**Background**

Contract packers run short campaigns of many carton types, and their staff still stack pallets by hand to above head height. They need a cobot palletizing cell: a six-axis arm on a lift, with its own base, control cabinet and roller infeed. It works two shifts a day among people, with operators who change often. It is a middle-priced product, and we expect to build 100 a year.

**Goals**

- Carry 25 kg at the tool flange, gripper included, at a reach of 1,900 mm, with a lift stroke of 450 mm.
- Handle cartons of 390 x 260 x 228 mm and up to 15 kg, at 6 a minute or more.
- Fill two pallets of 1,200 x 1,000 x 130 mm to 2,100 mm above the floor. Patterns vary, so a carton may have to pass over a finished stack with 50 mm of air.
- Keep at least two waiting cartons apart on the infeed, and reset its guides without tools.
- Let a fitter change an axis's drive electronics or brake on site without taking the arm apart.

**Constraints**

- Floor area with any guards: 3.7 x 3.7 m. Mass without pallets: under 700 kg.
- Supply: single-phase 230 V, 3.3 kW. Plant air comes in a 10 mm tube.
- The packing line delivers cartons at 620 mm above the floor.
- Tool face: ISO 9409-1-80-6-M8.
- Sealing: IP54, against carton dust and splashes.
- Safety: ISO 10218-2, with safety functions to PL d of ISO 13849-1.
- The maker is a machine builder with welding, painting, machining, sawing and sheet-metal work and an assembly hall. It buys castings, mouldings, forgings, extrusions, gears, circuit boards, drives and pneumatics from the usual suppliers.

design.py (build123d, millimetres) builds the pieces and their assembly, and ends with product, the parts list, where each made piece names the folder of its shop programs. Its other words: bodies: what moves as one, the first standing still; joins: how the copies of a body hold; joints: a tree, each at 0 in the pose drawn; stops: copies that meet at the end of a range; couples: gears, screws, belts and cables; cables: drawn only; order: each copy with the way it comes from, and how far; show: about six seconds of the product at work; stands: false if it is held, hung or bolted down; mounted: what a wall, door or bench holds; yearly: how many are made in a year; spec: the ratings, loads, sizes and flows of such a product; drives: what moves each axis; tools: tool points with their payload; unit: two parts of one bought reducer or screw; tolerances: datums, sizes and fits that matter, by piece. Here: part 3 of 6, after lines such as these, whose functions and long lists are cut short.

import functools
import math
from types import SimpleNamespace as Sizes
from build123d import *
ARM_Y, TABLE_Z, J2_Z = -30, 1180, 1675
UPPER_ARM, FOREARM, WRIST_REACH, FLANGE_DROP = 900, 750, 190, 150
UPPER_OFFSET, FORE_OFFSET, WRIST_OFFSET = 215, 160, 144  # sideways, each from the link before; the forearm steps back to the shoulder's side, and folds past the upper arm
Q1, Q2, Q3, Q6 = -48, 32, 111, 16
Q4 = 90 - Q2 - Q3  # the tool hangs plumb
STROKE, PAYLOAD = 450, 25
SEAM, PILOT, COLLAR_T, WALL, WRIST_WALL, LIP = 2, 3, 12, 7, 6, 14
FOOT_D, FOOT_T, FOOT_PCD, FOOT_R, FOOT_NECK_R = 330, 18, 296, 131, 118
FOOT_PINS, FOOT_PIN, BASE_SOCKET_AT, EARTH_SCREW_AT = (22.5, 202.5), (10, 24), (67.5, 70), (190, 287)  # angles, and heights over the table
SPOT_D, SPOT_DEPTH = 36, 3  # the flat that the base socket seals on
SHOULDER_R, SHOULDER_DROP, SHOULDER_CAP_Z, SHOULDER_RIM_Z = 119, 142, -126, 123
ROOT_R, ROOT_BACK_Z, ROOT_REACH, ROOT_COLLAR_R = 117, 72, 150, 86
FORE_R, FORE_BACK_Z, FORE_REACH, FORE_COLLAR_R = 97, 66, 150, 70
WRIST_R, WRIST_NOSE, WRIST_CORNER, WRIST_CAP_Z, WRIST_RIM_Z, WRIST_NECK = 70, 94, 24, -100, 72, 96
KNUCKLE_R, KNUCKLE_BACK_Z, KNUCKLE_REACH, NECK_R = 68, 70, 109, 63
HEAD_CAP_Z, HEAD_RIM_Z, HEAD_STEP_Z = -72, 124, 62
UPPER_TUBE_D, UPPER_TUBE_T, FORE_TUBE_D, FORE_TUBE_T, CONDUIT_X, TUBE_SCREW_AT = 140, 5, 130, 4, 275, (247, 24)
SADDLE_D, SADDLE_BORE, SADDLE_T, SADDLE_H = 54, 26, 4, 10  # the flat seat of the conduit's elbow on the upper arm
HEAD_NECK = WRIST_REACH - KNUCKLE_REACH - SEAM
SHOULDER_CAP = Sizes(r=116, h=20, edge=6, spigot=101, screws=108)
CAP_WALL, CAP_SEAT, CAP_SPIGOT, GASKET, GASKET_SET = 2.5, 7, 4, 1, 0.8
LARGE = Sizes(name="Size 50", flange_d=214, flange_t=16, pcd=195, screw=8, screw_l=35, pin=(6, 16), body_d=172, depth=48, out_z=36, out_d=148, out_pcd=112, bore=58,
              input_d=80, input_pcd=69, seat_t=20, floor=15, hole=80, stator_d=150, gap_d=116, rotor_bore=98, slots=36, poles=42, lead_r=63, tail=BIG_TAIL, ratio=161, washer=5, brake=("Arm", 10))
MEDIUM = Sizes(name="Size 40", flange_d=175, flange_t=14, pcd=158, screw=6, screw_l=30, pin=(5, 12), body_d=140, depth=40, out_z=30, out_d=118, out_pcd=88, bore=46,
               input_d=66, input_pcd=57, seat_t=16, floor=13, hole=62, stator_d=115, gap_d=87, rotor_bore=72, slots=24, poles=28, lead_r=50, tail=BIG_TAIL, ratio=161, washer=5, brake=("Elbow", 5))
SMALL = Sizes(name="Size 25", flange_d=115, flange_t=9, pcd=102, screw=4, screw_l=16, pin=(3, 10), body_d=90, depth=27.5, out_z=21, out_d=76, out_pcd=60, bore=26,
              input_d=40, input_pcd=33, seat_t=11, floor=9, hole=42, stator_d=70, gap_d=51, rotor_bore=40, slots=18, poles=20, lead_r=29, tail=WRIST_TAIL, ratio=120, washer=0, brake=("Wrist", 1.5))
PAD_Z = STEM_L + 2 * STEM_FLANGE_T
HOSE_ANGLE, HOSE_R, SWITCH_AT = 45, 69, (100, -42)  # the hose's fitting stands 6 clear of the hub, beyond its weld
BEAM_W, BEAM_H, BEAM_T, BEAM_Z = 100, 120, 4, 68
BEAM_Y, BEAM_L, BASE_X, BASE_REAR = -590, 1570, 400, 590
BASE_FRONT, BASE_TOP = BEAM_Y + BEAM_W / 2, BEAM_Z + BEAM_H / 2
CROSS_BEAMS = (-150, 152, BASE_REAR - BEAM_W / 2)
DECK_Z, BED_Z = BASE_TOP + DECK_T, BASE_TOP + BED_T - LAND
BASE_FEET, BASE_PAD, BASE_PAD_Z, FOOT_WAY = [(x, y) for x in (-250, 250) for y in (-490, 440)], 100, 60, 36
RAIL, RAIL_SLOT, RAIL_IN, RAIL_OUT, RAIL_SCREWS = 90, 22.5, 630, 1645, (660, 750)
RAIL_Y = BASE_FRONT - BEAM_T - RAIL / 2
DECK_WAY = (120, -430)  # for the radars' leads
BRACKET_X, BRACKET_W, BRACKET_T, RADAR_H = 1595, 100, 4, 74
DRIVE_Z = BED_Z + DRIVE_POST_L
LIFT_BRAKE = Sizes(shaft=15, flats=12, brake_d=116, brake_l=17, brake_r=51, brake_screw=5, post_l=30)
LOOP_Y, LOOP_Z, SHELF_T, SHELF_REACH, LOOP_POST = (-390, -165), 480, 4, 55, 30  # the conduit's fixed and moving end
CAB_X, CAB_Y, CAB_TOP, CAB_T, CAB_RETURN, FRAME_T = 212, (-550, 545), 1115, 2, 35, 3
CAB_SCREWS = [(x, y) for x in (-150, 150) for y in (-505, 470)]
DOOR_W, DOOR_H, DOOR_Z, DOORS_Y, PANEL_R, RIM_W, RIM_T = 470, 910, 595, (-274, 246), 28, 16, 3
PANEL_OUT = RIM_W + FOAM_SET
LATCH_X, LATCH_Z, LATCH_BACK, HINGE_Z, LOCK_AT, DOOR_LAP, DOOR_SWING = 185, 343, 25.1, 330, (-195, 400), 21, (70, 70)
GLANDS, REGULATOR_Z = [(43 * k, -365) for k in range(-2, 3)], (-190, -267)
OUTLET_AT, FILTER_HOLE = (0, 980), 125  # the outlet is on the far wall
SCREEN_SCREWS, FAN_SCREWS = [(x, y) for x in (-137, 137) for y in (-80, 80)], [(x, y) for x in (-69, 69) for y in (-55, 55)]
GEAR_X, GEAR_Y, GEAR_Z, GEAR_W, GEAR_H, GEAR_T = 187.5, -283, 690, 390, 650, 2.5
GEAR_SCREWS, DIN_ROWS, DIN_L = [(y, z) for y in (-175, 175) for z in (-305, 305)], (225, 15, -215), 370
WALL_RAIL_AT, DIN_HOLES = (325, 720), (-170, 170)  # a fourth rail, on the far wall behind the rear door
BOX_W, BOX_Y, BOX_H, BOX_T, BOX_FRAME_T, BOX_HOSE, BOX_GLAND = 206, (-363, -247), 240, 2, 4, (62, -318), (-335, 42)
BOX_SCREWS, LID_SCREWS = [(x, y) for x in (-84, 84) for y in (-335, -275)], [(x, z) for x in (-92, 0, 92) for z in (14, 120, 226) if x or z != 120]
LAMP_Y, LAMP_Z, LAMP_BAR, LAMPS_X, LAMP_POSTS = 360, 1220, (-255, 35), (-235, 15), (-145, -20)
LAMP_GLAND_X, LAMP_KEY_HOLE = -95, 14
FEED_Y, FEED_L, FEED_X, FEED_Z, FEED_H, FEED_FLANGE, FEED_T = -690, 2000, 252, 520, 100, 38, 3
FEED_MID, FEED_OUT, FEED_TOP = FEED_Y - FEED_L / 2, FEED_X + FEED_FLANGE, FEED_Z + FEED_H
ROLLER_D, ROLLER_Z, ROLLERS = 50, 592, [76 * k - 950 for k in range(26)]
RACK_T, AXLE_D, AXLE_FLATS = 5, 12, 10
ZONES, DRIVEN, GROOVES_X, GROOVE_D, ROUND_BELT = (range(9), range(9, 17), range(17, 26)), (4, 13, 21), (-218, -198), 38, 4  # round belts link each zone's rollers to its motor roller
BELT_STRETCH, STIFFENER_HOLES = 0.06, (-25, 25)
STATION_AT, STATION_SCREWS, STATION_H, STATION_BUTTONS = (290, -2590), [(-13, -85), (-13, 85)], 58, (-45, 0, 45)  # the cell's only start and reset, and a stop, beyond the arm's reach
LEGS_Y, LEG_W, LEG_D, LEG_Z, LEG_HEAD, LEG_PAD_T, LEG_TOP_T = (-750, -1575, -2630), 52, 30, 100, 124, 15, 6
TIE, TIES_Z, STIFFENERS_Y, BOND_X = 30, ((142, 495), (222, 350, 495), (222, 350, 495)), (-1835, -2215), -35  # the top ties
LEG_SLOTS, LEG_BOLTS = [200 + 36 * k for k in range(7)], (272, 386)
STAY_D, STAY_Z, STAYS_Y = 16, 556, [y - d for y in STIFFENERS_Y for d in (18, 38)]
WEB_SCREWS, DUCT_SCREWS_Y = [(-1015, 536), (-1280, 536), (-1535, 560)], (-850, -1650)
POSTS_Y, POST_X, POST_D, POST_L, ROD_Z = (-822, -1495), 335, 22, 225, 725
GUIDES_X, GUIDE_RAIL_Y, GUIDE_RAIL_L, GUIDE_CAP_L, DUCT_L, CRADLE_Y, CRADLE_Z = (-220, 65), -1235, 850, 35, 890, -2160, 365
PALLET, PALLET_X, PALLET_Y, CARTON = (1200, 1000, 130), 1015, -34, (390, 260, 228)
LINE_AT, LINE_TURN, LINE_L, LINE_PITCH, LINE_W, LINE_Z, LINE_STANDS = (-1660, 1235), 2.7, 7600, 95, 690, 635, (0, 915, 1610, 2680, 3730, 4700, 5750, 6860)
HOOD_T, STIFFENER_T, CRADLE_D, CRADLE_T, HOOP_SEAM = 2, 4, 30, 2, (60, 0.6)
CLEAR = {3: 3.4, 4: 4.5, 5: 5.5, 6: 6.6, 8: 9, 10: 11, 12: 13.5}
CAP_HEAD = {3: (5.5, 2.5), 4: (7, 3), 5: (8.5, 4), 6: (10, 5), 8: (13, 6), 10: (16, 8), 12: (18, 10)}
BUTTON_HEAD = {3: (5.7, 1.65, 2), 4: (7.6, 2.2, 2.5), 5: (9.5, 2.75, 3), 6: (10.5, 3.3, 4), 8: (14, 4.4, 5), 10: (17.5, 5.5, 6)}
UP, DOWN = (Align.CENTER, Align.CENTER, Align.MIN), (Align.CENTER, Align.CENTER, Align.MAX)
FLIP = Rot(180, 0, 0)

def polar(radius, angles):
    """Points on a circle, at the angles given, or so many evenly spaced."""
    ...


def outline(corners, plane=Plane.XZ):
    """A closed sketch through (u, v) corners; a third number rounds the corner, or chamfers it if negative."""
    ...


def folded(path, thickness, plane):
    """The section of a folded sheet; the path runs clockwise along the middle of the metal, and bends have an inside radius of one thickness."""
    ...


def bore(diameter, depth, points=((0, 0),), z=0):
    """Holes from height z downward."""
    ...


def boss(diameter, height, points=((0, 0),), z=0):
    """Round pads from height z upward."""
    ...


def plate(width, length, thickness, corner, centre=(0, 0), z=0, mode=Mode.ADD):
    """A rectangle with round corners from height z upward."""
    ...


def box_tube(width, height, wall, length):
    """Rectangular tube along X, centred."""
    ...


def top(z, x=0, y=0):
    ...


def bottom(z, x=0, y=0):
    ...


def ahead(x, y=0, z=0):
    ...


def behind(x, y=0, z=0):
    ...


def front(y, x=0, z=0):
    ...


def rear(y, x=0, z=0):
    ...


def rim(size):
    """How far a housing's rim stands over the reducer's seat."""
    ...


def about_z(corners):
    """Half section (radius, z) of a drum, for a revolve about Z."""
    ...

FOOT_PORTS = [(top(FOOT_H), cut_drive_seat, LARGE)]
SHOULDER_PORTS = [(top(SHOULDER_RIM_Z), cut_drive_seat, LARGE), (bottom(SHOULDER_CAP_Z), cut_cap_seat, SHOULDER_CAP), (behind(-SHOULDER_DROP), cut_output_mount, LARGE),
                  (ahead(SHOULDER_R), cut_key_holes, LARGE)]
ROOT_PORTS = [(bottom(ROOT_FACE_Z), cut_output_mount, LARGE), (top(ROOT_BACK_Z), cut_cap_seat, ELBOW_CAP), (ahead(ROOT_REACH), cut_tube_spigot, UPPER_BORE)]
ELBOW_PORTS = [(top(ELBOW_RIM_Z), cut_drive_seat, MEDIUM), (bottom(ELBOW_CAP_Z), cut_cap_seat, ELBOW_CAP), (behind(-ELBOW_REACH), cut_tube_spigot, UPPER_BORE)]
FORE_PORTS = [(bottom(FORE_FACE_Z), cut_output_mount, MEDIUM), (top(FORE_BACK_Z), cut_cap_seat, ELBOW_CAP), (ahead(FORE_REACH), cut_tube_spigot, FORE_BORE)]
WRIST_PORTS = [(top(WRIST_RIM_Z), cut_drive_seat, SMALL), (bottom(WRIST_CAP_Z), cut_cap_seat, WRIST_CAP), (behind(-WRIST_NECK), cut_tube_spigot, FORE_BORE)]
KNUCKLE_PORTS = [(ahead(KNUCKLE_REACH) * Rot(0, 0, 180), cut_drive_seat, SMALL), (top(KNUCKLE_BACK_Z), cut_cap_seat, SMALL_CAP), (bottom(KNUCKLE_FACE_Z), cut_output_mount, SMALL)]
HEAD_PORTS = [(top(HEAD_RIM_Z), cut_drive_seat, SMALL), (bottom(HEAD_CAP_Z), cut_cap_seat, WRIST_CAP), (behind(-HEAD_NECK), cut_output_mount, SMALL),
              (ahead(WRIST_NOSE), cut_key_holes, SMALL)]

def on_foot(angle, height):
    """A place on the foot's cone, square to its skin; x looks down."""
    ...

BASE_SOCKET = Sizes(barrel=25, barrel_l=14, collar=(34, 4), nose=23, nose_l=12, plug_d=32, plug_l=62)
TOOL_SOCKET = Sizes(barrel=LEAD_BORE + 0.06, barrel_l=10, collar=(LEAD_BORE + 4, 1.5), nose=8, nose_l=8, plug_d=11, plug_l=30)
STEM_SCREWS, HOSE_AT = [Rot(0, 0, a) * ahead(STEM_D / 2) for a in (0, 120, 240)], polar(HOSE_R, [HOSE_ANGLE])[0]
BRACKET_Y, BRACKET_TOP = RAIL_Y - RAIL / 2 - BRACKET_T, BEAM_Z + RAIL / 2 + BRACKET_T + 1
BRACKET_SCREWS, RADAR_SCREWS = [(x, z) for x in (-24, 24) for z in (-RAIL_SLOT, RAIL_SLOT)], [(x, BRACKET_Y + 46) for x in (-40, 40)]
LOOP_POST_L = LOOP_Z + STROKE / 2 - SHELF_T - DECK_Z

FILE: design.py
def make_touchscreen():
    with BuildPart() as screen:
        plate(286, 204, 9, 6)
        plate(222, 134, 1, 1, z=8, mode=Mode.SUBTRACT)
        plate(259, 189, 36, 2, z=-36)
        bore(4, 7, SCREEN_SCREWS, 7)
    return screen.part


def make_filter(depth):
    """Louvred filter; the fan's is the deeper."""
    with BuildPart() as fan:
        plate(150, 150, 9, 6)
        with GridLocations(0, 14, 1, 9):
            with Locations((0, 0, 9)):
                Box(126, 7, 5, align=DOWN, mode=Mode.SUBTRACT)  # louvres
        plate(FILTER_HOLE - 1, FILTER_HOLE - 1, depth, 2, z=-depth)
        bore(4, 7, FAN_SCREWS, 7)
    return fan.part


def make_air_regulator():
    """Filter regulator; its back seats on z = 0."""
    with BuildPart() as unit:
        plate(54, 100, 54, 5)
        with Locations(front(-50, 0, 27)):
            boss(44, 20)
        with Locations(rear(50, 0, 27)):
            boss(34, 40)
        bore(6, 12, [(0, z - sum(REGULATOR_Z) / 2) for z in REGULATOR_Z], 12)
    return unit.part


DIN_SCREWS = [(x, z) for z in DIN_ROWS for x in DIN_HOLES]


def make_electrical_plate():
    with BuildPart() as base:
        plate(GEAR_W, GEAR_H, GEAR_T, 5, z=-GEAR_T)
        bore(CLEAR[6], GEAR_T, GEAR_SCREWS)
        bore(CLEAR[5], GEAR_T, DIN_SCREWS)
    return base.part


def make_earth_stud():
    """Weld stud M6 with its lug and nut."""
    with BuildPart() as stud:
        revolve(about_z([(6, 0), (6, 2), (3, 2), (3, 12, -0.5)]))
        with BuildSketch(Plane.XY.offset(2)):
            RegularPolygon(5, 6, major_radius=False)
        extrude(amount=5)
    return stud.part


def make_mains_plug():
    """IEC 60309, 32 A; the cord enters at z = 0."""
    with BuildPart() as plug:
        revolve(about_z([(12, 0), (14, 25), (28, 45), (30, 100), (35, 100), (35, 108), (28.5, 108), (28.5, 150)]))
        bore(50, 42, z=150)
        boss(6, 36, polar(15, 3), 108)
    return plug.part


def make_air_coupling():
    """Quick coupling plug, nominal size 7.2; the tube enters at z = 0."""
    with BuildPart() as plug:
        revolve(about_z([(12, 0, -2), (12, 24, -2), (6, 24), (6, 33), (4.5, 34), (6, 37), (5, 44)]))
        bore(7.2, 44, z=44)
    return plug.part


def make_din_rail():
    """Top-hat rail 35 x 7.5, EN 60715."""
    half = [(13.5, 0), (13.5, 6.5), (17.5, 6.5), (17.5, 7.5), (12.5, 7.5), (12.5, 1)]
    with BuildPart() as rail:
        extrude(outline([*half, *[(-y, z) for y, z in half[::-1]]], Plane.YZ), DIN_L / 2, both=True)
        bore(CLEAR[5], 1, [(x, 0) for x in DIN_HOLES], 1)
    return rail.part


def make_din_device(width, height, depth):
    """A case that clips on the top-hat rail, with a terminal shelf above and below."""
    with BuildPart() as case:
        side = [(17.5, 7.5), (17.5, 6.5), (16.9, 6.5), (17.5, 4.5), (height / 2, 4.5), (height / 2, depth - 18), (height / 2 - 14, depth - 18), (height / 2 - 14, depth)]
        extrude(outline([*side, *[(-y, z) for y, z in side[::-1]]], Plane.YZ), width / 2, both=True)
    return case.part


# Vacuum box and lamps

BOX_D, BOX_MID = BOX_Y[1] - BOX_Y[0], sum(BOX_Y) / 2


def make_vacuum_box():
    """Back and sides; the lid's side is -Y."""
    side, wall = BOX_W / 2 - BOX_T / 2, BOX_D / 2 - BOX_T / 2
    with BuildPart() as box:
        extrude(folded([(-side, -BOX_D / 2), (-side, wall), (side, wall), (side, -BOX_D / 2)], BOX_T, Plane.XY.offset(BOX_T)), BOX_H - 2 * BOX_T, dir=(0, 0, 1))
        with Locations(behind(-BOX_W / 2, BOX_GLAND[0] - BOX_MID, BOX_GLAND[1])):
            bore(25.3, BOX_T)
        with Locations([rear(BOX_D / 2, x, z) for x, z in EJECTOR_SCREWS]):
            bore(CLEAR[5], BOX_T)
        with Locations([front(BOX_D / 2, 0, z) for z in (180, 192, 204)]):
            plate(100, 5, BOX_T, 2.4, mode=Mode.SUBTRACT)  # exhaust slots
    return box.part


EJECTOR_SCREWS, EJECTOR_Z, EJECTOR_PORT = [(x, 130) for x in (-15, 65)], (100, 160), (BOX_HOSE[0], BOX_Y[1] - BOX_T - BOX_HOSE[1])


def box_end():
    extrude(outline([(-BOX_W / 2, -BOX_D / 2), (BOX_W / 2, -BOX_D / 2), (BOX_W / 2, BOX_D / 2, 2 * BOX_T), (-BOX_W / 2, BOX_D / 2, 2 * BOX_T)], Plane.XY), BOX_T, dir=(0, 0, 1))


def make_box_top():
    with BuildPart() as end:
        box_end()
        bore(50.3, BOX_T, [(BOX_HOSE[0], BOX_HOSE[1] - BOX_MID)], BOX_T)
    return end.part


def make_box_floor():
    with BuildPart() as end:
        box_end()
        bore(34, BOX_T, z=BOX_T)
        bore(CLEAR[5], BOX_T, [(x, y - BOX_MID) for x, y in BOX_SCREWS], BOX_T)
    return end.part


def make_box_frame():
    with BuildPart() as frame:
        plate(BOX_W - 2 * BOX_T, BOX_H - 2 * BOX_T, BOX_FRAME_T, 3, (0, BOX_H / 2), -BOX_FRAME_T)
        plate(BOX_W - 40, BOX_H - 44, BOX_FRAME_T, 6, (0, BOX_H / 2), -BOX_FRAME_T, Mode.SUBTRACT)
        bore(4, BOX_FRAME_T, LID_SCREWS)
    return frame.part


def make_box_lid():
    with BuildPart() as lid:
        plate(BOX_W, BOX_H - 1, BOX_T, 2 * BOX_T, (0, BOX_H / 2 + 0.5))
        bore(CLEAR[4], BOX_T, LID_SCREWS, BOX_T)
    return lid.part


def make_ejector():
    """Ejector with its two valves and its silencer; the back seats on z = 0."""
    with BuildPart() as unit:
        plate(104, EJECTOR_Z[1] - EJECTOR_Z[0], 92, 4, (28, sum(EJECTOR_Z) / 2))
        for x in (30, 58):
            plate(22, 30, 56, 2, (x, EJECTOR_Z[0] - 15))
        with Locations(rear(EJECTOR_Z[1], -8, 24)):
            boss(36, 45)
        with Locations(rear(EJECTOR_Z[1], *EJECTOR_PORT)):
            bore(25, 12)
        bore(5, 10, EJECTOR_SCREWS, 10)
    return unit.part


def make_conduit_elbow():
    """M25 elbow; the conduit leaves along +X, 20 over the seat."""
    with BuildPart() as elbow:
        boss(25, 12, z=-12)
        revolve(about_z([(20, 0), (20, 39, 14)]))
        with Locations(ahead(0, 0, 20)):
            boss(36, 34)
            bore(30, 34, z=34)
        bore(19, 34, z=22)
    return elbow.part


def make_lamp_bar():
    with BuildPart() as bar:
        box_tube(30, 30, 3, LAMP_BAR[1] - LAMP_BAR[0])
        bore(LAMP_KEY_HOLE, 3, [(x - sum(LAMP_BAR) / 2, 0) for x in LAMP_POSTS], 15)
        bore(CLEAR[8], 3, [(x - sum(LAMP_BAR) / 2, 0) for x in LAMP_POSTS], -12)
        bore(16, 3, [(x - sum(LAMP_BAR) / 2, 0) for x in LAMPS_X], 15)  # M16 x 1
        with Locations(front(-15, LAMP_GLAND_X - sum(LAMP_BAR) / 2)):
            bore(20, 5)  # M20 x 1.5
    return bar.part


def make_status_lamp():
    with BuildPart() as lamp:
        revolve(about_z([(8, -6), (8, 0), (14, 0), (14, 16), (20, 20), (20, 97, 4)]))
    return lamp.part


# Infeed

def infeed_side(s):
    """A channel along X for that side of the infeed; the web's inner face is y = 0 and the flanges point to -Y."""
    half = FEED_T / 2
    extrude(folded([(-FEED_FLANGE, FEED_H - half), (-half, FEED_H - half), (-half, half), (-FEED_FLANGE, half)], FEED_T, Plane.YZ), FEED_L / 2, both=True)
    bore(CLEAR[8], FEED_T, [(s * (y - FEED_MID) + x, -LEG_SCREW_X) for y in (*LEGS_Y, CRADLE_Y) for x in LEG_SCREWS], FEED_T)
    bore(CLEAR[6], FEED_T, [(s * (FEED_L / 2 - STOP_Y), -LEG_SCREW_X)], FEED_H)
    with Locations([front(-FEED_T, s * (y - FEED_MID), STAY_Z - FEED_Z) for y in STAYS_Y]):
        bore(CLEAR[8], FEED_T)


def make_infeed_side():
    with BuildPart() as side:
        infeed_side(-1)
        bore(CLEAR[5], FEED_T, [(FEED_MID - y, DUCT_X + FEED_X) for y in DUCT_SCREWS_Y], FEED_H)
        with Locations([front(-FEED_T, FEED_MID - y, z - FEED_Z) for y, z in WEB_SCREWS]):
            bore(4, FEED_T)
    return side.part


def make_infeed_drive_side():
    """The motor rollers' leads leave their hollow axles through its web."""
    with BuildPart() as side:
        infeed_side(1)
        with Locations([front(-FEED_T, ROLLERS[k], ROLLER_Z - FEED_Z) for k in DRIVEN]):
            bore(9, FEED_T)
        bore(4, FEED_T, [(STATION_AT[1] + y - FEED_MID, FEED_X - STATION_AT[0] - x) for x, y in STATION_SCREWS], FEED_H)
    return side.part


def make_side_stay():
    """Keeps the side members from spreading."""
    with BuildPart() as stay:
        boss(STAY_D, 2 * FEED_X, z=-FEED_X)
        with Locations(top(FEED_X), bottom(-FEED_X)):
            bore(8, 20)
    return stay.part


def make_roller_rack():
    """Strip inside a side member. The rollers drop into its slots, which keep their axles from turning."""
    half, radius = AXLE_FLATS / 2 + 0.2, AXLE_D / 2
    low = -math.sqrt(radius ** 2 - half ** 2)
    with BuildSketch() as slot:
        with BuildLine():
            ThreePointArc((-half, low), (0, -radius), (half, low))
            Polyline((half, low), (half, 11), (half + 3, 14), (-half - 3, 14), (-half, 11), (-half, low))
        make_face()
    with BuildPart() as rack:
        plate(FEED_L - 40, 32, RACK_T, 3, (0, -2))
        extrude([Pos(x, 0) * slot.sketch.face() for x in ROLLERS], RACK_T, dir=(0, 0, 1), mode=Mode.SUBTRACT)
    return rack.part


STOP_Y, LEG_SCREWS, LEG_SCREW_X, LEG_H = 14, (-35, 35), 25, FEED_Z - LEG_TOP_T - LEG_Z - LEG_PAD_T
DUCT_X, DUCT_Y = 16 - FEED_OUT, sum(DUCT_SCREWS_Y) / 2


def make_infeed_leg():
    """Stands on z = 0; the web's outer face is y = 0."""
    half, side = FEED_T / 2, LEG_W / 2 - FEED_T / 2
    with BuildPart() as leg:
        extrude(folded([(side, LEG_D), (side, half), (-side, half), (-side, LEG_D)], FEED_T, Plane.XY), LEG_H, dir=(0, 0, 1))
        with BuildSketch(Plane.XZ):
            with Locations([(0, z - LEG_Z - LEG_PAD_T) for z in LEG_SLOTS]):
                SlotOverall(26, 9, rotation=90)
        extrude(amount=-FEED_T, mode=Mode.SUBTRACT)
    return leg.part


def make_leg_head():
    """The flared plate that ties a leg to its top; it hangs from y = 0."""
    waist, head = LEG_W / 2 - 4, LEG_HEAD / 2
    with BuildPart() as flare:
        extrude(outline([(-waist, -56, 4), (waist, -56, 4), (head, -18, 6), (head, 0), (-head, 0), (-head, -18, 6)], Plane.XY), FEED_T, dir=(0, 0, 1))
    return flare.part


def make_leg_top():
    with BuildPart() as pad:
        plate(LEG_HEAD, 32, LEG_TOP_T, 3, (0, FEED_FLANGE - LEG_SCREW_X))
        bore(CLEAR[8], LEG_TOP_T, [(x, FEED_FLANGE - LEG_SCREW_X) for x in LEG_SCREWS], LEG_TOP_T)
    return pad.part


def make_leg_pad():
    with BuildPart() as pad:
        plate(LEG_W, 36, LEG_PAD_T, 6, (0, 16))
        bore(16, LEG_PAD_T, [(0, 16)], LEG_PAD_T)
    return pad.part


def make_leg_tie():
    with BuildPart() as tie:
        box_tube(TIE, TIE, 2, 2 * (FEED_OUT - FEED_T))
    return tie.part


BRACE_FROM, BRACE_TO = Vector(0, LEGS_Y[0] - TIE / 2, TIES_Z[0][0]), Vector(45 - FEED_OUT + 20, LEGS_Y[1] + TIE / 2, TIES_Z[1][0])
BRACE = Plane((BRACE_FROM + BRACE_TO) / 2, x_dir=BRACE_TO - BRACE_FROM, z_dir=(BRACE_TO - BRACE_FROM).cross(Vector(0, 0, 1).cross(BRACE_TO - BRACE_FROM))).location


def make_leg_brace():
    """Cut at both ends to lie flat on the ties."""
    length = (BRACE_TO - BRACE_FROM).length
    square = (BRACE.inverse() * Pos(BRACE.position + Vector(0, -1, 0))).position
    with BuildPart() as brace:
        box_tube(25, 25, 2, length + 40)
        split(bisect_by=Plane((length / 2, 0, 0), z_dir=square), keep=Keep.BOTTOM)
        split(bisect_by=Plane((-length / 2, 0, 0), z_dir=square), keep=Keep.TOP)
    return brace.part


def make_side_stiffener():
    with BuildPart() as rib:
        plate(FEED_FLANGE - FEED_T, FEED_H - 2 * FEED_T, STIFFENER_T, FEED_T + 0.5)
        bore(CLEAR[8], STIFFENER_T, [(0, z) for z in STIFFENER_HOLES], STIFFENER_T)
    return rib.part


CRADLE_R, CRADLE_L = 60, CRADLE_Y - LEGS_Y[2] - LEG_W / 2


def make_cradle_tube():
    """Knee brace from its top plate, at z = 0, back to the last leg."""
    drop = FEED_Z - LEG_TOP_T - CRADLE_Z
    with BuildPart() as knee:
        with BuildLine(Plane.XZ):
            FilletPolyline([(0, 0), (0, -drop), (CRADLE_L, -drop)], radius=CRADLE_R)
        with BuildSketch():
            Circle(CRADLE_D / 2)
            Circle(CRADLE_D / 2 - CRADLE_T, mode=Mode.SUBTRACT)
        sweep()
    return knee.part


def make_cradle_tie():
    with BuildPart() as tie:
        box_tube(25, 25, 2, 2 * (FEED_OUT - CRADLE_D))
    return tie.part


ROLLER_L = 2 * (FEED_X - RACK_T - 6)


def make_roller_axle():
    """Along Z, with flats at both ends."""
    shoulder, end = FEED_X - RACK_T - 0.7, FEED_X - 0.8
    with BuildPart() as axle:
        boss(AXLE_D, 2 * end, z=-end)
        with Locations([(0, side * AXLE_FLATS, s * (shoulder + 5)) for side in (-1, 1) for s in (-1, 1)]):
            Box(AXLE_D, AXLE_FLATS, 10, mode=Mode.SUBTRACT)
        with Locations([(0, 0, s * (ROLLER_L / 2 + 1.2)) for s in (-1, 1)]):
            Cylinder(AXLE_D / 2 + 2, 2)  # bearing shields
    return axle.part


def make_roller_tube():
    """With two grooves for round belts."""
    outer, root, bore_r = ROLLER_D / 2, GROOVE_D / 2, AXLE_D / 2 + 0.05
    grooves = [corner for z in GROOVES_X for corner in ((outer, z - 5.5), (root, z - 2), (root, z + 2), (outer, z + 5.5))]
    with BuildPart() as tube:
        revolve(outline([(bore_r, -ROLLER_L / 2), (outer, -ROLLER_L / 2, 2), *grooves, (outer, ROLLER_L / 2, 2), (bore_r, ROLLER_L / 2)]))
    return tube.part


def make_round_belt():
    """Round two neighbouring rollers, whose axes lie along Z."""
    with BuildPart() as belt:
        with BuildSketch() as loop:
            SlotCenterToCenter(ROLLERS[1] - ROLLERS[0], GROOVE_D + ROUND_BELT, rotation=90)
        path = loop.sketch.face().outer_wire()
        sweep(Plane(path @ 0, z_dir=path % 0) * Face(Wire.make_circle(ROUND_BELT / 2)), path)
    return belt.part


def make_button_box():
    with BuildPart() as box:
        plate(68, 190, 6, 8)
        plate(68, 150, STATION_H, 8)
        bore(22, 47, [(0, y) for y in STATION_BUTTONS], STATION_H)
        bore(CLEAR[4], 6, STATION_SCREWS, 6)
    return box.part


HOLDER_PLATE = (50, 84, 4)
HOLDER_L, HOLDER_Z = POST_X + 25 - FEED_X - FEED_T - HOLDER_PLATE[2], 555


def make_holder_plate():
    """The foot of a post holder; it is welded on the side member's web."""
    with BuildPart() as foot:
        plate(*HOLDER_PLATE, 4)
    return foot.part


def make_post_holder():
    """The post stands at the origin; the end at +X is welded to its plate."""
    with BuildPart() as holder:
        with Locations((HOLDER_L / 2 - 25, 0, 0)):
            Box(HOLDER_L, 35, 30)
        bore(POST_D + 0.5, 30, z=15)
        with Locations(behind(-25)):
            bore(8, 16)
    return holder.part


def make_guide_post():
    with BuildPart() as post:
        boss(POST_D, POST_L)
        with Locations(ahead(POST_D / 2, 0, ROD_Z - FEED_Z)):
            bore(12.2, POST_D)
        bore(8, POST_L - (ROD_Z - FEED_Z), z=POST_L)
    return post.part


def guide_rod(rail_x, post_x):
    with BuildPart() as rod:
        boss(12, abs(post_x - rail_x) + 20)
    return rod.part


def make_short_guide_rod():
    return guide_rod(GUIDES_X[0], -POST_X)


def make_long_guide_rod():
    return guide_rod(GUIDES_X[1], POST_X)


def make_carton_guide():
    with BuildPart() as guide:
        box_tube(20, 40, 1.5, GUIDE_RAIL_L)
    return guide.part


def make_lead_duct():
    with BuildPart() as duct:
        box_tube(30, 40, 1.5, DUCT_L)
        bore(CLEAR[5], 40, [(y - DUCT_Y, 0) for y in DUCT_SCREWS_Y], 20)
    return duct.part


def make_tube_plug(width, height, wall, cap, depth=14):
    with BuildPart() as plug:
        plate(height, width, cap, 2 * wall)
        plate(height - 2 * wall + 0.04, width - 2 * wall + 0.04, depth, wall, z=-depth)
    return plug.part


def make_end_stop():
    """Stands on z = 0; its foot runs from the infeed's end, y = 0, to the face that the carton meets."""
    with BuildPart() as stop:
        extrude(folded([(0, FEED_T / 2), (-36, FEED_T / 2), (-36, 70)], FEED_T, Plane.YZ), FEED_OUT, both=True)
        bore(CLEAR[6], FEED_T, [(s * (FEED_X + LEG_SCREW_X), -STOP_Y) for s in (-1, 1)], FEED_T)
        with Locations(front(-37.5, 0, 42)):
            bore(18, FEED_T)  # M18 x 1
    return stop.part


def make_star_knob(length):
    """M8 clamping knob; the stud's tip is z = 0."""
    with BuildPart() as knob:
        with BuildSketch(Plane.XY.offset(length + 14)):
            Circle(24)
            with PolarLocations(28, 6):
                Circle(8, mode=Mode.SUBTRACT)
        extrude(amount=11)
        boss(20, 14, z=length)
        boss(8, length)
    return knob.part


def make_levelling_foot():
    with BuildPart() as foot:
        revolve(about_z([(45, 0), (45, 6), (14, 18), (11, 18), (11, 30), (8, 30), (8, 124, -1)]))
        socket(8, 124, 7)
    return foot.part

# What the cell works on

def make_pallet():
    length, width, height = PALLET
    with BuildPart() as pallet:
        with Locations((0, 0, height - 20)):
            Box(length, width, 20, align=UP)
        with GridLocations(0, (width - 100) / 2, 1, 3):
            Box(length, 100, height - 20, align=UP)
    return pallet.part


def make_carton():
    with BuildPart() as carton:
        Box(CARTON[0] - 3, CARTON[1] - 3, CARTON[2], align=UP)
        chamfer(carton.edges(), 2)
    return carton.part


def make_line_conveyor():
    """The plant's roller conveyor, with its far guide rail, on its stands."""
    sides, middle = (-LINE_W / 2, LINE_W / 2), LINE_L / 2 - 450
    beam = ((-15, 0), (15, 0), (15, 32), (11, 32), (11, 44), (15, 44), (15, 80), (-15, 80), (-15, 44), (-11, 44), (-11, 32), (-15, 32))
    leg = [(-28, 110), (28, 110), (28, LINE_Z - 60), (65, LINE_Z - 20), (65, LINE_Z), (-65, LINE_Z), (-65, LINE_Z - 20), (-28, LINE_Z - 60)]
    with BuildPart() as line:
        extrude([Pos(middle, y, LINE_Z) * outline(beam, Plane.YZ) for y in sides], LINE_L / 2, both=True)
        with Locations([front(0, middle - LINE_L / 2 + LINE_PITCH * (k + 0.5), LINE_Z + 62) for k in range(LINE_L // LINE_PITCH)]):
            Cylinder(ROLLER_D / 2, LINE_W - 26)
        extrude([Pos(x, y, 0) * outline(leg) for x in LINE_STANDS for y in sides], 15, both=True)
        with Locations([(x, 0, z) for x in LINE_STANDS for z in (225, 545)]):
            Box(30, LINE_W, 36)
        with Locations((middle, LINE_W / 2 - 5, LINE_Z + 140)):
            Box(LINE_L, 16, 40)
        with Locations([(x + 300, LINE_W / 2, LINE_Z + 100) for x in LINE_STANDS[:-1]]):
            Box(40, 20, 50)
        bore(16, 16, [(x, y) for x in LINE_STANDS for y in sides], 126)
    return line.part


# Fasteners

def socket(key, height, depth):
    with BuildSketch() as hexagon:
        RegularPolygon(key / 2, 6, major_radius=False)
    extrude(Pos(0, 0, height) * hexagon.sketch, -depth, mode=Mode.SUBTRACT)


def make_cap_screw(size, length):
    with BuildPart() as screw:
        revolve(about_z([(size / 2, -length), (size / 2, 0), (CAP_HEAD[size][0] / 2, 0), (CAP_HEAD[size][0] / 2, size)]))
        socket(CAP_HEAD[size][1], size, size / 2)
    return screw.part


def make_button_screw(size, length):
    head, height, key = BUTTON_HEAD[size]
    with BuildPart() as screw:
        revolve(about_z([(size / 2, -length), (size / 2, 0), (head / 2, 0), (head / 2, height, 0.7 * height)]))
        socket(key, height, 0.6 * height)
    return screw.part


def make_set_screw(size, length):
    with BuildPart() as screw:
        revolve(about_z([(size / 2, -length, -0.45), (size / 2, 0)]))
        socket(size / 2, 0, size / 2)
    return screw.part


def make_grommet(hole, wall):
    """Edge bush; its collar seats on z = 0, and its barb springs out behind the wall."""
    r = hole / 2
    with BuildPart() as bush:
        revolve(outline([(r - 1.2, -wall - 1.5), (r - 0.4, -wall - 1.5), (r + 0.6, -wall), (r + 0.1, -wall), (r + 0.1, 0), (r + 2, 0), (r + 2, 1.5, 1), (r - 1.2, 1.5)]))
    return bush.part


def make_nut(thread, key, height):
    with BuildPart() as nut:
        with BuildSketch():
            RegularPolygon(key / 2, 6, major_radius=False)
            Circle(thread / 2, mode=Mode.SUBTRACT)
        extrude(amount=height)
    return nut.part


def make_dowel(diameter, length):
    with BuildPart() as pin:
        revolve(about_z([(diameter / 2, 0, -diameter / 10), (diameter / 2, length, -diameter / 10)]))
    return pin.part


def make_standoff(length):
    """M3, male below and female above."""
    with BuildPart() as post:
        with BuildSketch():
            RegularPolygon(2.75, 6, major_radius=False)
        extrude(amount=length)
        boss(3, 6, z=-6)
        bore(3, 7, z=length)
    return post.part


# Where the links stand

SHOULDER = Pos(0, ARM_Y, J2_Z) * Rot(0, 0, Q1) * Plane((0, 0, 0), x_dir=(0, 0, 1), z_dir=(0, 1, 0)).location
FOOT = Pos(0, ARM_Y, TABLE_Z)
UPPER = SHOULDER * Pos(0, 0, UPPER_OFFSET) * Rot(0, 0, Q2)
ELBOW = UPPER * Pos(UPPER_ARM, 0, 0) * FLIP
FORE = ELBOW * Pos(0, 0, FORE_OFFSET) * Rot(0, 0, -Q3)
WRIST = FORE * Pos(FOREARM, 0, 0) * FLIP
KNUCKLE = WRIST * Pos(0, 0, WRIST_OFFSET) * Rot(0, 0, Q4)
HEAD = KNUCKLE * Pos(WRIST_REACH, 0, 0) * Rot(-90, 0, 0)
TOOL = HEAD * Pos(0, 0, FLANGE_DROP) * Rot(0, 0, Q6)
PAD = TOOL * Pos(0, 0, PAD_Z)
TOOL_FLANGE = TOOL * Pos(0, 0, HEAD_RIM_Z + SEAM - FLANGE_DROP)
WORLD = Location()

# Joint, drive, the two links, the housing's port, the next link's port, radius of the seam, range about the stretched arm, angle as drawn, rated and peak N m, degrees a second
AXES = [Sizes(name=name, size=size, on=on, moves=moves, seat=port * Pos(0, 0, -rim(size)), mount=mount, seam=seam, limit=limit, angle=angle, rated=rated, peak=peak, speed=speed)
        for name, size, on, moves, port, mount, seam, limit, angle, rated, peak, speed in [
    ("J1 base", LARGE, "column", "shoulder", FOOT * FOOT_PORTS[0][0], SHOULDER * SHOULDER_PORTS[2][0], FOOT_NECK_R - 1, 180, Q1 + 90, 1160, 1700, 120),
    ("J2 shoulder", LARGE, "shoulder", "upper arm", SHOULDER * SHOULDER_PORTS[0][0], UPPER * ROOT_PORTS[0][0], ROOT_R, 180, Q2, 1160, 1700, 120),
    ("J3 elbow", MEDIUM, "upper arm", "forearm", ELBOW * ELBOW_PORTS[0][0], FORE * FORE_PORTS[0][0], FORE_R - 1, 160, -Q3, 520, 900, 120),
    ("J4 wrist", SMALL, "forearm", "knuckle", WRIST * WRIST_PORTS[0][0], KNUCKLE * KNUCKLE_PORTS[2][0], NECK_R + 1, 150, Q4, 87, 217, 120),
    ("J5 wrist", SMALL, "knuckle", "wrist head", KNUCKLE * KNUCKLE_PORTS[0][0], HEAD * HEAD_PORTS[2][0], NECK_R + 1, 180, 0, 87, 217, 180),
    ("J6 tool", SMALL, "wrist head", "tool", HEAD * HEAD_PORTS[0][0], TOOL_FLANGE * FLIP, NECK_R + 1, 180, Q6, 87, 217, 180)]]


def upright(origin, outward):
    """A panel's frame: y up, z outward."""
    return Plane(origin, x_dir=Vector(0, 0, 1).cross(Vector(outward)), z_dir=outward).location


DOORS = {"front door": upright((-CAB_X - PANEL_OUT, DOORS_Y[0], DOOR_Z), (-1, 0, 0)) * Rot(0, 0, 180), "rear door": upright((-CAB_X - PANEL_OUT, DOORS_Y[1], DOOR_Z), (-1, 0, 0))}
FRONT_COVER, REAR_COVER = upright((0, CAB_Y[0] - PANEL_OUT, DOOR_Z), (0, -1, 0)), upright((0, CAB_Y[1] + PANEL_OUT, DOOR_Z), (0, 1, 0))
LOCK = DOORS["rear door"] * Pos(*LOCK_AT) * Rot(0, 0, 90)
GEAR = upright((GEAR_X, GEAR_Y, GEAR_Z), (-1, 0, 0))
DIN_RAILS = [*[GEAR * Pos(0, z, 0) for z in DIN_ROWS], upright((CAB_X - CAB_T, *WALL_RAIL_AT), (-1, 0, 0))]
LINE = Pos(*LINE_AT) * Rot(0, 0, LINE_TURN)
STANDING = Plane((0, 0, 0), x_dir=(0, 0, 1), z_dir=(0, -1, 0)).location
SHOULDER_GLAND = SHOULDER * bottom(SHOULDER_CAP_Z - GASKET_SET - SHOULDER_CAP.h) * Rot(0, 0, -58)
UPPER_GLAND = UPPER * bottom(-UPPER_TUBE_D / 2 - SADDLE_T, CONDUIT_X) * Rot(0, 0, 180)
BOX_ELBOW = behind(-BOX_W / 2, BOX_GLAND[0], TABLE_Z + BOX_GLAND[1]) * Rot(0, 0, 90)
LAMP_FITTING, EJECTOR_FITTING, PAD_FITTING = front(LAMP_Y - 15, LAMP_GLAND_X, LAMP_Z + 15), top(TABLE_Z + EJECTOR_Z[1], *BOX_HOSE), PAD * bottom(0, *HOSE_AT)
BASE_SEAT = FOOT * on_foot(*BASE_SOCKET_AT) * top(-SPOT_DEPTH)
BASE_PLUG, TOOL_PLUG, BASE_OUTLET = BASE_SEAT * top(BASE_SOCKET.collar[1]), TOOL * top(TOOL_SOCKET.collar[1] - 6), 46
STATION, BOND_STUD = top(FEED_TOP, *STATION_AT), front(LEGS_Y[0] - TIE / 2, BOND_X, TIES_Z[0][0])
LIFT_BRAKE_AT = top(DRIVE_Z - LIFT_BRAKE.post_l, 0, ARM_Y) * Rot(0, 0, 180)
UPPER_STRAPS = [UPPER * ahead(x) * Rot(0, 0, turn) for x, turn in ((322, 180), (635, 245))]
FORE_STRAPS = [FORE * ahead(x) * Rot(0, 0, turn) for x, turn in ((215, 125), (528, 105))]
STEM_STRAPS = [TOOL * top(z) * Rot(0, 0, turn) for z, turn in ((76, HOSE_ANGLE), (212, HOSE_ANGLE))]
EARTH_STUDS = [behind(CAB_X - CAB_T, -455, 330), rear(CAB_Y[0] + FRAME_T, -162, 330), front(CAB_Y[1] - FRAME_T, -162, 330)]
COVER_STUDS = [FRONT_COVER * bottom(0, -110, -300), REAR_COVER * bottom(0, 110, -300)]
LOOP_ENDS = {"frame": top(LOOP_Z + STROKE / 2, 0, LOOP_Y[0]), "column": top(LOOP_Z, 0, LOOP_Y[1])}
DECK_STUD, CHANNEL_X = top(DECK_Z, 60, -370), FEED_X + (FEED_FLANGE + FEED_T) / 2
DOOR_STUDS = {name: place * bottom(0, 60 - DOOR_W / 2, lean * 200) for (name, place), lean in zip(DOORS.items(), (1, -1))}
MAINS_PLUG, AIR_COUPLING = ahead(470, -790, 35), ahead(520, -700, 12)
# Links whose output screws lie behind the drum's wall: the key holes' face, how far the screws come, and how deep a plug sits
BLIND_LINKS = {"shoulder": (SHOULDER * SHOULDER_PORTS[3][0], SHOULDER_DROP + SHOULDER_R, lambda y: SHOULDER_R - math.sqrt(SHOULDER_R ** 2 - (abs(y) + 4) ** 2)),
               "wrist head": (HEAD * HEAD_PORTS[3][0], HEAD_NECK + WRIST_NOSE, lambda y: 1.2)}
# Name, rating, row, place on the rail, width, height, depth, grams
SWITCHGEAR = [("Circuit breaker", "two-pole circuit breaker C20 230 V", 0, 160, 36, 90, 75, 240), ("Drive contactor", "contactor 25 A, coil 24 V, mirror contacts", 0, 115, 45, 90, 95, 380),
              ("Safety relay", "configurable safety relay 24 V, PL e, ten two-channel inputs, six two-pole safe outputs of 4 A, instant or delayed", 0, 65, 45, 100, 118, 360), ("Control supply", "power supply 230 V to 24 V 10 A, DIN rail", 0, 6, 63, 125, 118, 1000),
              ("Motion controller", "motion controller 24 V, CAN, 32 inputs and outputs", 0, -100, 135, 120, 95, 750), ("Arm supply", "power supply 230 V to 48 V 63 A 3 kW, DIN rail", 1, 75, 200, 170, 135, 4200),
              ("Lift servo drive", "servo drive 230 V 750 W with safe torque off, brake output and a chopper for an outside resistor", 1, -105, 50, 165, 135, 1200), ("Brake chopper", "braking chopper 56 V 60 A for an outside resistor", 1, -155, 42, 150, 100, 700),
              ("Bus breaker", "direct current circuit breaker C50 60 V", 2, 165, 18, 90, 75, 120),
              ("Terminal strip", "terminal blocks 10 mm2, 30 ways, with earth terminals and fuse terminals", 2, -25, 250, 60, 48, 700),
              ("Bus contactor", "direct current contactor 80 A 60 V, coil 24 V, mirror contacts", 2, 128, 45, 90, 95, 450), ("Brake supply", "power supply 230 V to 48 V 5 A, DIN rail", 1, -52, 44, 125, 118, 750),
              ("Braking resistor", "aluminium-housed braking resistor 1 ohm 200 W, 3 kW for 2 s, on a DIN rail foot", 2, -172, 32, 160, 70, 600),
              ("Edge evaluator", "evaluator for a switching edge of 8.2 kilohm, 24 V, PL d, two safe contacts, 10 ms", 3, 45, 22.5, 100, 95, 150),
              ("Lift speed monitor", "safe speed, direction and standstill monitor 24 V, PL d, for a sine and cosine encoder, 15 ms", 3, 5, 45, 100, 95, 300),
              ("Lift braking resistor", "aluminium-housed braking resistor 50 ohm 300 W, with thermal switch, on a DIN rail foot", 3, -130, 40, 215, 70, 750)]


# Assembly, step by step: each call places copies, gives them to a body and adds their step to an order

PLACES, BODIES, JOINS, ORDER, SCREWS = {}, {"frame": []}, [], [], set()
ROLLER_COPIES, ROLLER_BELTS = [], []  # each roller's axle and tube; each belt's driven roller, driving roller and copy
X, Y, Z = Vector(1, 0, 0), Vector(0, 1, 0), Vector(0, 0, 1)


def point(place, *local):
    return [round(v, 4) for v in (place * Pos(*local) if local else place).position]


def way(place, x=0, y=0, z=1):
    return Vector((place * Pos(x, y, z)).position - place.position)


def numbers(vector):
    return [round(v, 6) + 0.0 for v in vector]


def add_copy(body, piece, place):
    PLACES.setdefault(piece, []).append(place)
    BODIES.setdefault(body, []).append(name := f"{piece}-{len(PLACES[piece])}")
    return name


def step(steps, names, come=None, travel=0, **how):
    how = {word: [numbers(move) for move in value] if word == "path" else value for word, value in how.items()}
    steps.append({"put": names, **({"from": numbers(come), "travel": travel} if come and steps else {}), **how})


def put(steps, body, piece, places, travel=60, come=None, join=None, **how):
    """Copies come along their own z unless told otherwise; join is (kind, copy, ...). Gives the first copy's name."""
    places = places if isinstance(places, list) else [places]
    names, ways = [add_copy(body, piece, place) for place in places], {}
    for name, place in zip(names, places):
        ways.setdefault(tuple(numbers(come or way(place))), []).append(name)
        JOINS.extend([name, other, join[0]] for other in (join or ())[1:])
    for direction, batch in ways.items():
        step(steps, batch, None if how else Vector(direction), travel, **how)
    return names[0]


def put_unit(steps, parts, come=None, travel=0):
    """The fixed and moving parts of one bought unit, as (body, piece, place)."""
    step(steps, names := [add_copy(*part) for part in parts], come, travel)
    return names


def put_group(steps, name, group, come, travel):
    steps.append({"group": name, "steps": group})
    steps.append({"put": ["@" + name], "from": numbers(come), "travel": travel})


def screw_name(head, size, length):
    """Button screws and the stem's short screws clamp thin parts, so they come with a locking patch. Cap screws are 12.9, set with medium thread lock."""
    return f"{head} screw M{size}x{length}" + " with nylon patch" * (head == "Button" or (size, length) == (8, 16))


def screw(steps, body, size, length, place, points=((0, 0),), head="Cap", clear=2, **how):
    SCREWS.add((head, size, length))
    places = place if isinstance(place, list) else [place * Pos(x, y, 0) for x, y in points]
    return put(steps, body, screw_name(head, size, length), places, length + clear, **how)


def fit_loop_shelf(steps, body, carrier):
    put(steps, body, "Loop shelf", LOOP_ENDS[body], 30, Z if body == "frame" else -Y, ("weld", carrier))
    put(steps, body, "Loop fitting", LOOP_ENDS[body], 20)
    put(steps, body, "Panel nut M32", LOOP_ENDS[body] * bottom(-SHELF_T), 20)


def assemble_base():
    beam = put(ORDER, "frame", "Front beam", Pos(0, BEAM_Y, BEAM_Z))
    sides = [put(ORDER, "frame", "Side beam", Pos(s * (BASE_X - BEAM_W / 2), (BASE_FRONT + BASE_REAR) / 2, BEAM_Z) * Rot(0, 0, 90), 130, join=("weld", beam)) for s in (-1, 1)]
    cross = [put(ORDER, "frame", "Cross beam", Pos(0, y, BEAM_Z), 130, join=("weld", *sides)) for y in CROSS_BEAMS]
    for x, y in BASE_FEET:
        put(ORDER, "frame", "Base pad", Pos(x, y, BASE_PAD_Z), 80, join=("weld", sides[x > 0], cross[2] if y > 0 else beam))
    put(ORDER, "frame", "Bed plate", Pos(0, 0, BASE_TOP), join=("weld", *cross[:2]))
    deck = put(sheet := [], "frame", "Deck", Pos(0, 0, BASE_TOP), join=("weld", beam, *sides))
    put(sheet, "frame", "Weld nut", [bottom(BASE_TOP, *p) for p in CAB_SCREWS], 10, join=("weld", deck))
    put_group(ORDER, "deck", sheet, Z, 60)
    for s, side in zip((-1, 1), sides):
        put(ORDER, "frame", "Anchor lug", Pos(s * (BASE_X - BEAM_W / 2), BASE_REAR, 0), 100, Y, ("weld", side))
    put(ORDER, "frame", "Earth stud", DECK_STUD, 20, join=("weld", deck))
    put(ORDER, "frame", "Loop post", Pos(0, LOOP_Y[0] + SHELF_REACH - LOOP_POST / 2, DECK_Z + LOOP_POST_L / 2) * STANDING, 30, Z, ("weld", deck))
    fit_loop_shelf(ORDER, "frame", "Loop post-1")
    put(ORDER, "frame", "Grommet 22x4", rear(BEAM_Y + BEAM_W / 2, DECK_WAY[0], BEAM_Z), path=[Y * 20, Z * -100], join=("press", beam))
    put(ORDER, "frame", "Grommet 22x4", top(DECK_Z, *DECK_WAY), 20, join=("press", deck))
    for s, side in zip((-1, 1), sides):
        put(ORDER, "frame", "Beam plug", rear(BASE_REAR, s * (BASE_X - BEAM_W / 2), BEAM_Z) * Rot(0, 0, 90), 80, join=("press", side))
    put(ORDER, "frame", "Levelling foot", [Pos(x, y, 0) for x, y in BASE_FEET], 130, -Z)
    put(ORDER, "frame", "Foot lock nut", [top(BASE_PAD_Z + LEG_PAD_T, *p) for p in BASE_FEET], 70)
    put(ORDER, "frame", "Deck plug", [top(DECK_Z, *p) for p in BASE_FEET], 10, join=("press", deck))
    for s in (-1, 1):
        rail = []
        put(rail, "frame", "Pallet rail", Pos(s * (RAIL_IN + RAIL_OUT) / 2, RAIL_Y, BEAM_Z))
        inner = [[rear(RAIL_Y + RAIL / 2, s * x, BEAM_Z + z) for z in (-RAIL_SLOT, RAIL_SLOT)] for x in RAIL_SCREWS[::-1]]
        outer = [front(RAIL_Y - RAIL / 2, s * (BRACKET_X + x), BEAM_Z + z) for x, z in BRACKET_SCREWS]
        for pair, come in ((inner[0], -s), (inner[1], -s), (outer[:2], s), (outer[2:], s)):
            put(rail, "frame", "Slot nut", [p * Pos(0, 0, -5) for p in pair], 140, come * X)
        put(rail, "frame", "Rail bracket", Pos(s * BRACKET_X, 0, 0), 100, -Y)
        screw(rail, "frame", 8, 16, [p * Pos(0, 0, BRACKET_T) for p in outer], head="Button")
        radar = Pos(s * BRACKET_X, RADAR_SCREWS[0][1], BRACKET_TOP + 3)
        put(rail, "frame", "Radar sensor", radar)
        screw(rail, "frame", 4, 10, radar * top(6), [(x, 0) for x, _ in RADAR_SCREWS], "Button")
        put(rail, "frame", "Radar hood", radar * top(RADAR_H))
        screw(rail, "frame", 4, 8, radar * top(RADAR_H + HOOD_T), [(-18, 0), (18, 0)], "Button")
        put_group(ORDER, f"pallet rail {s + 3 >> 1}", rail, s * X, 170)
        screw(ORDER, "frame", 8, 16, [p * Pos(0, 0, BEAM_T) for pair in inner for p in pair], head="Button")
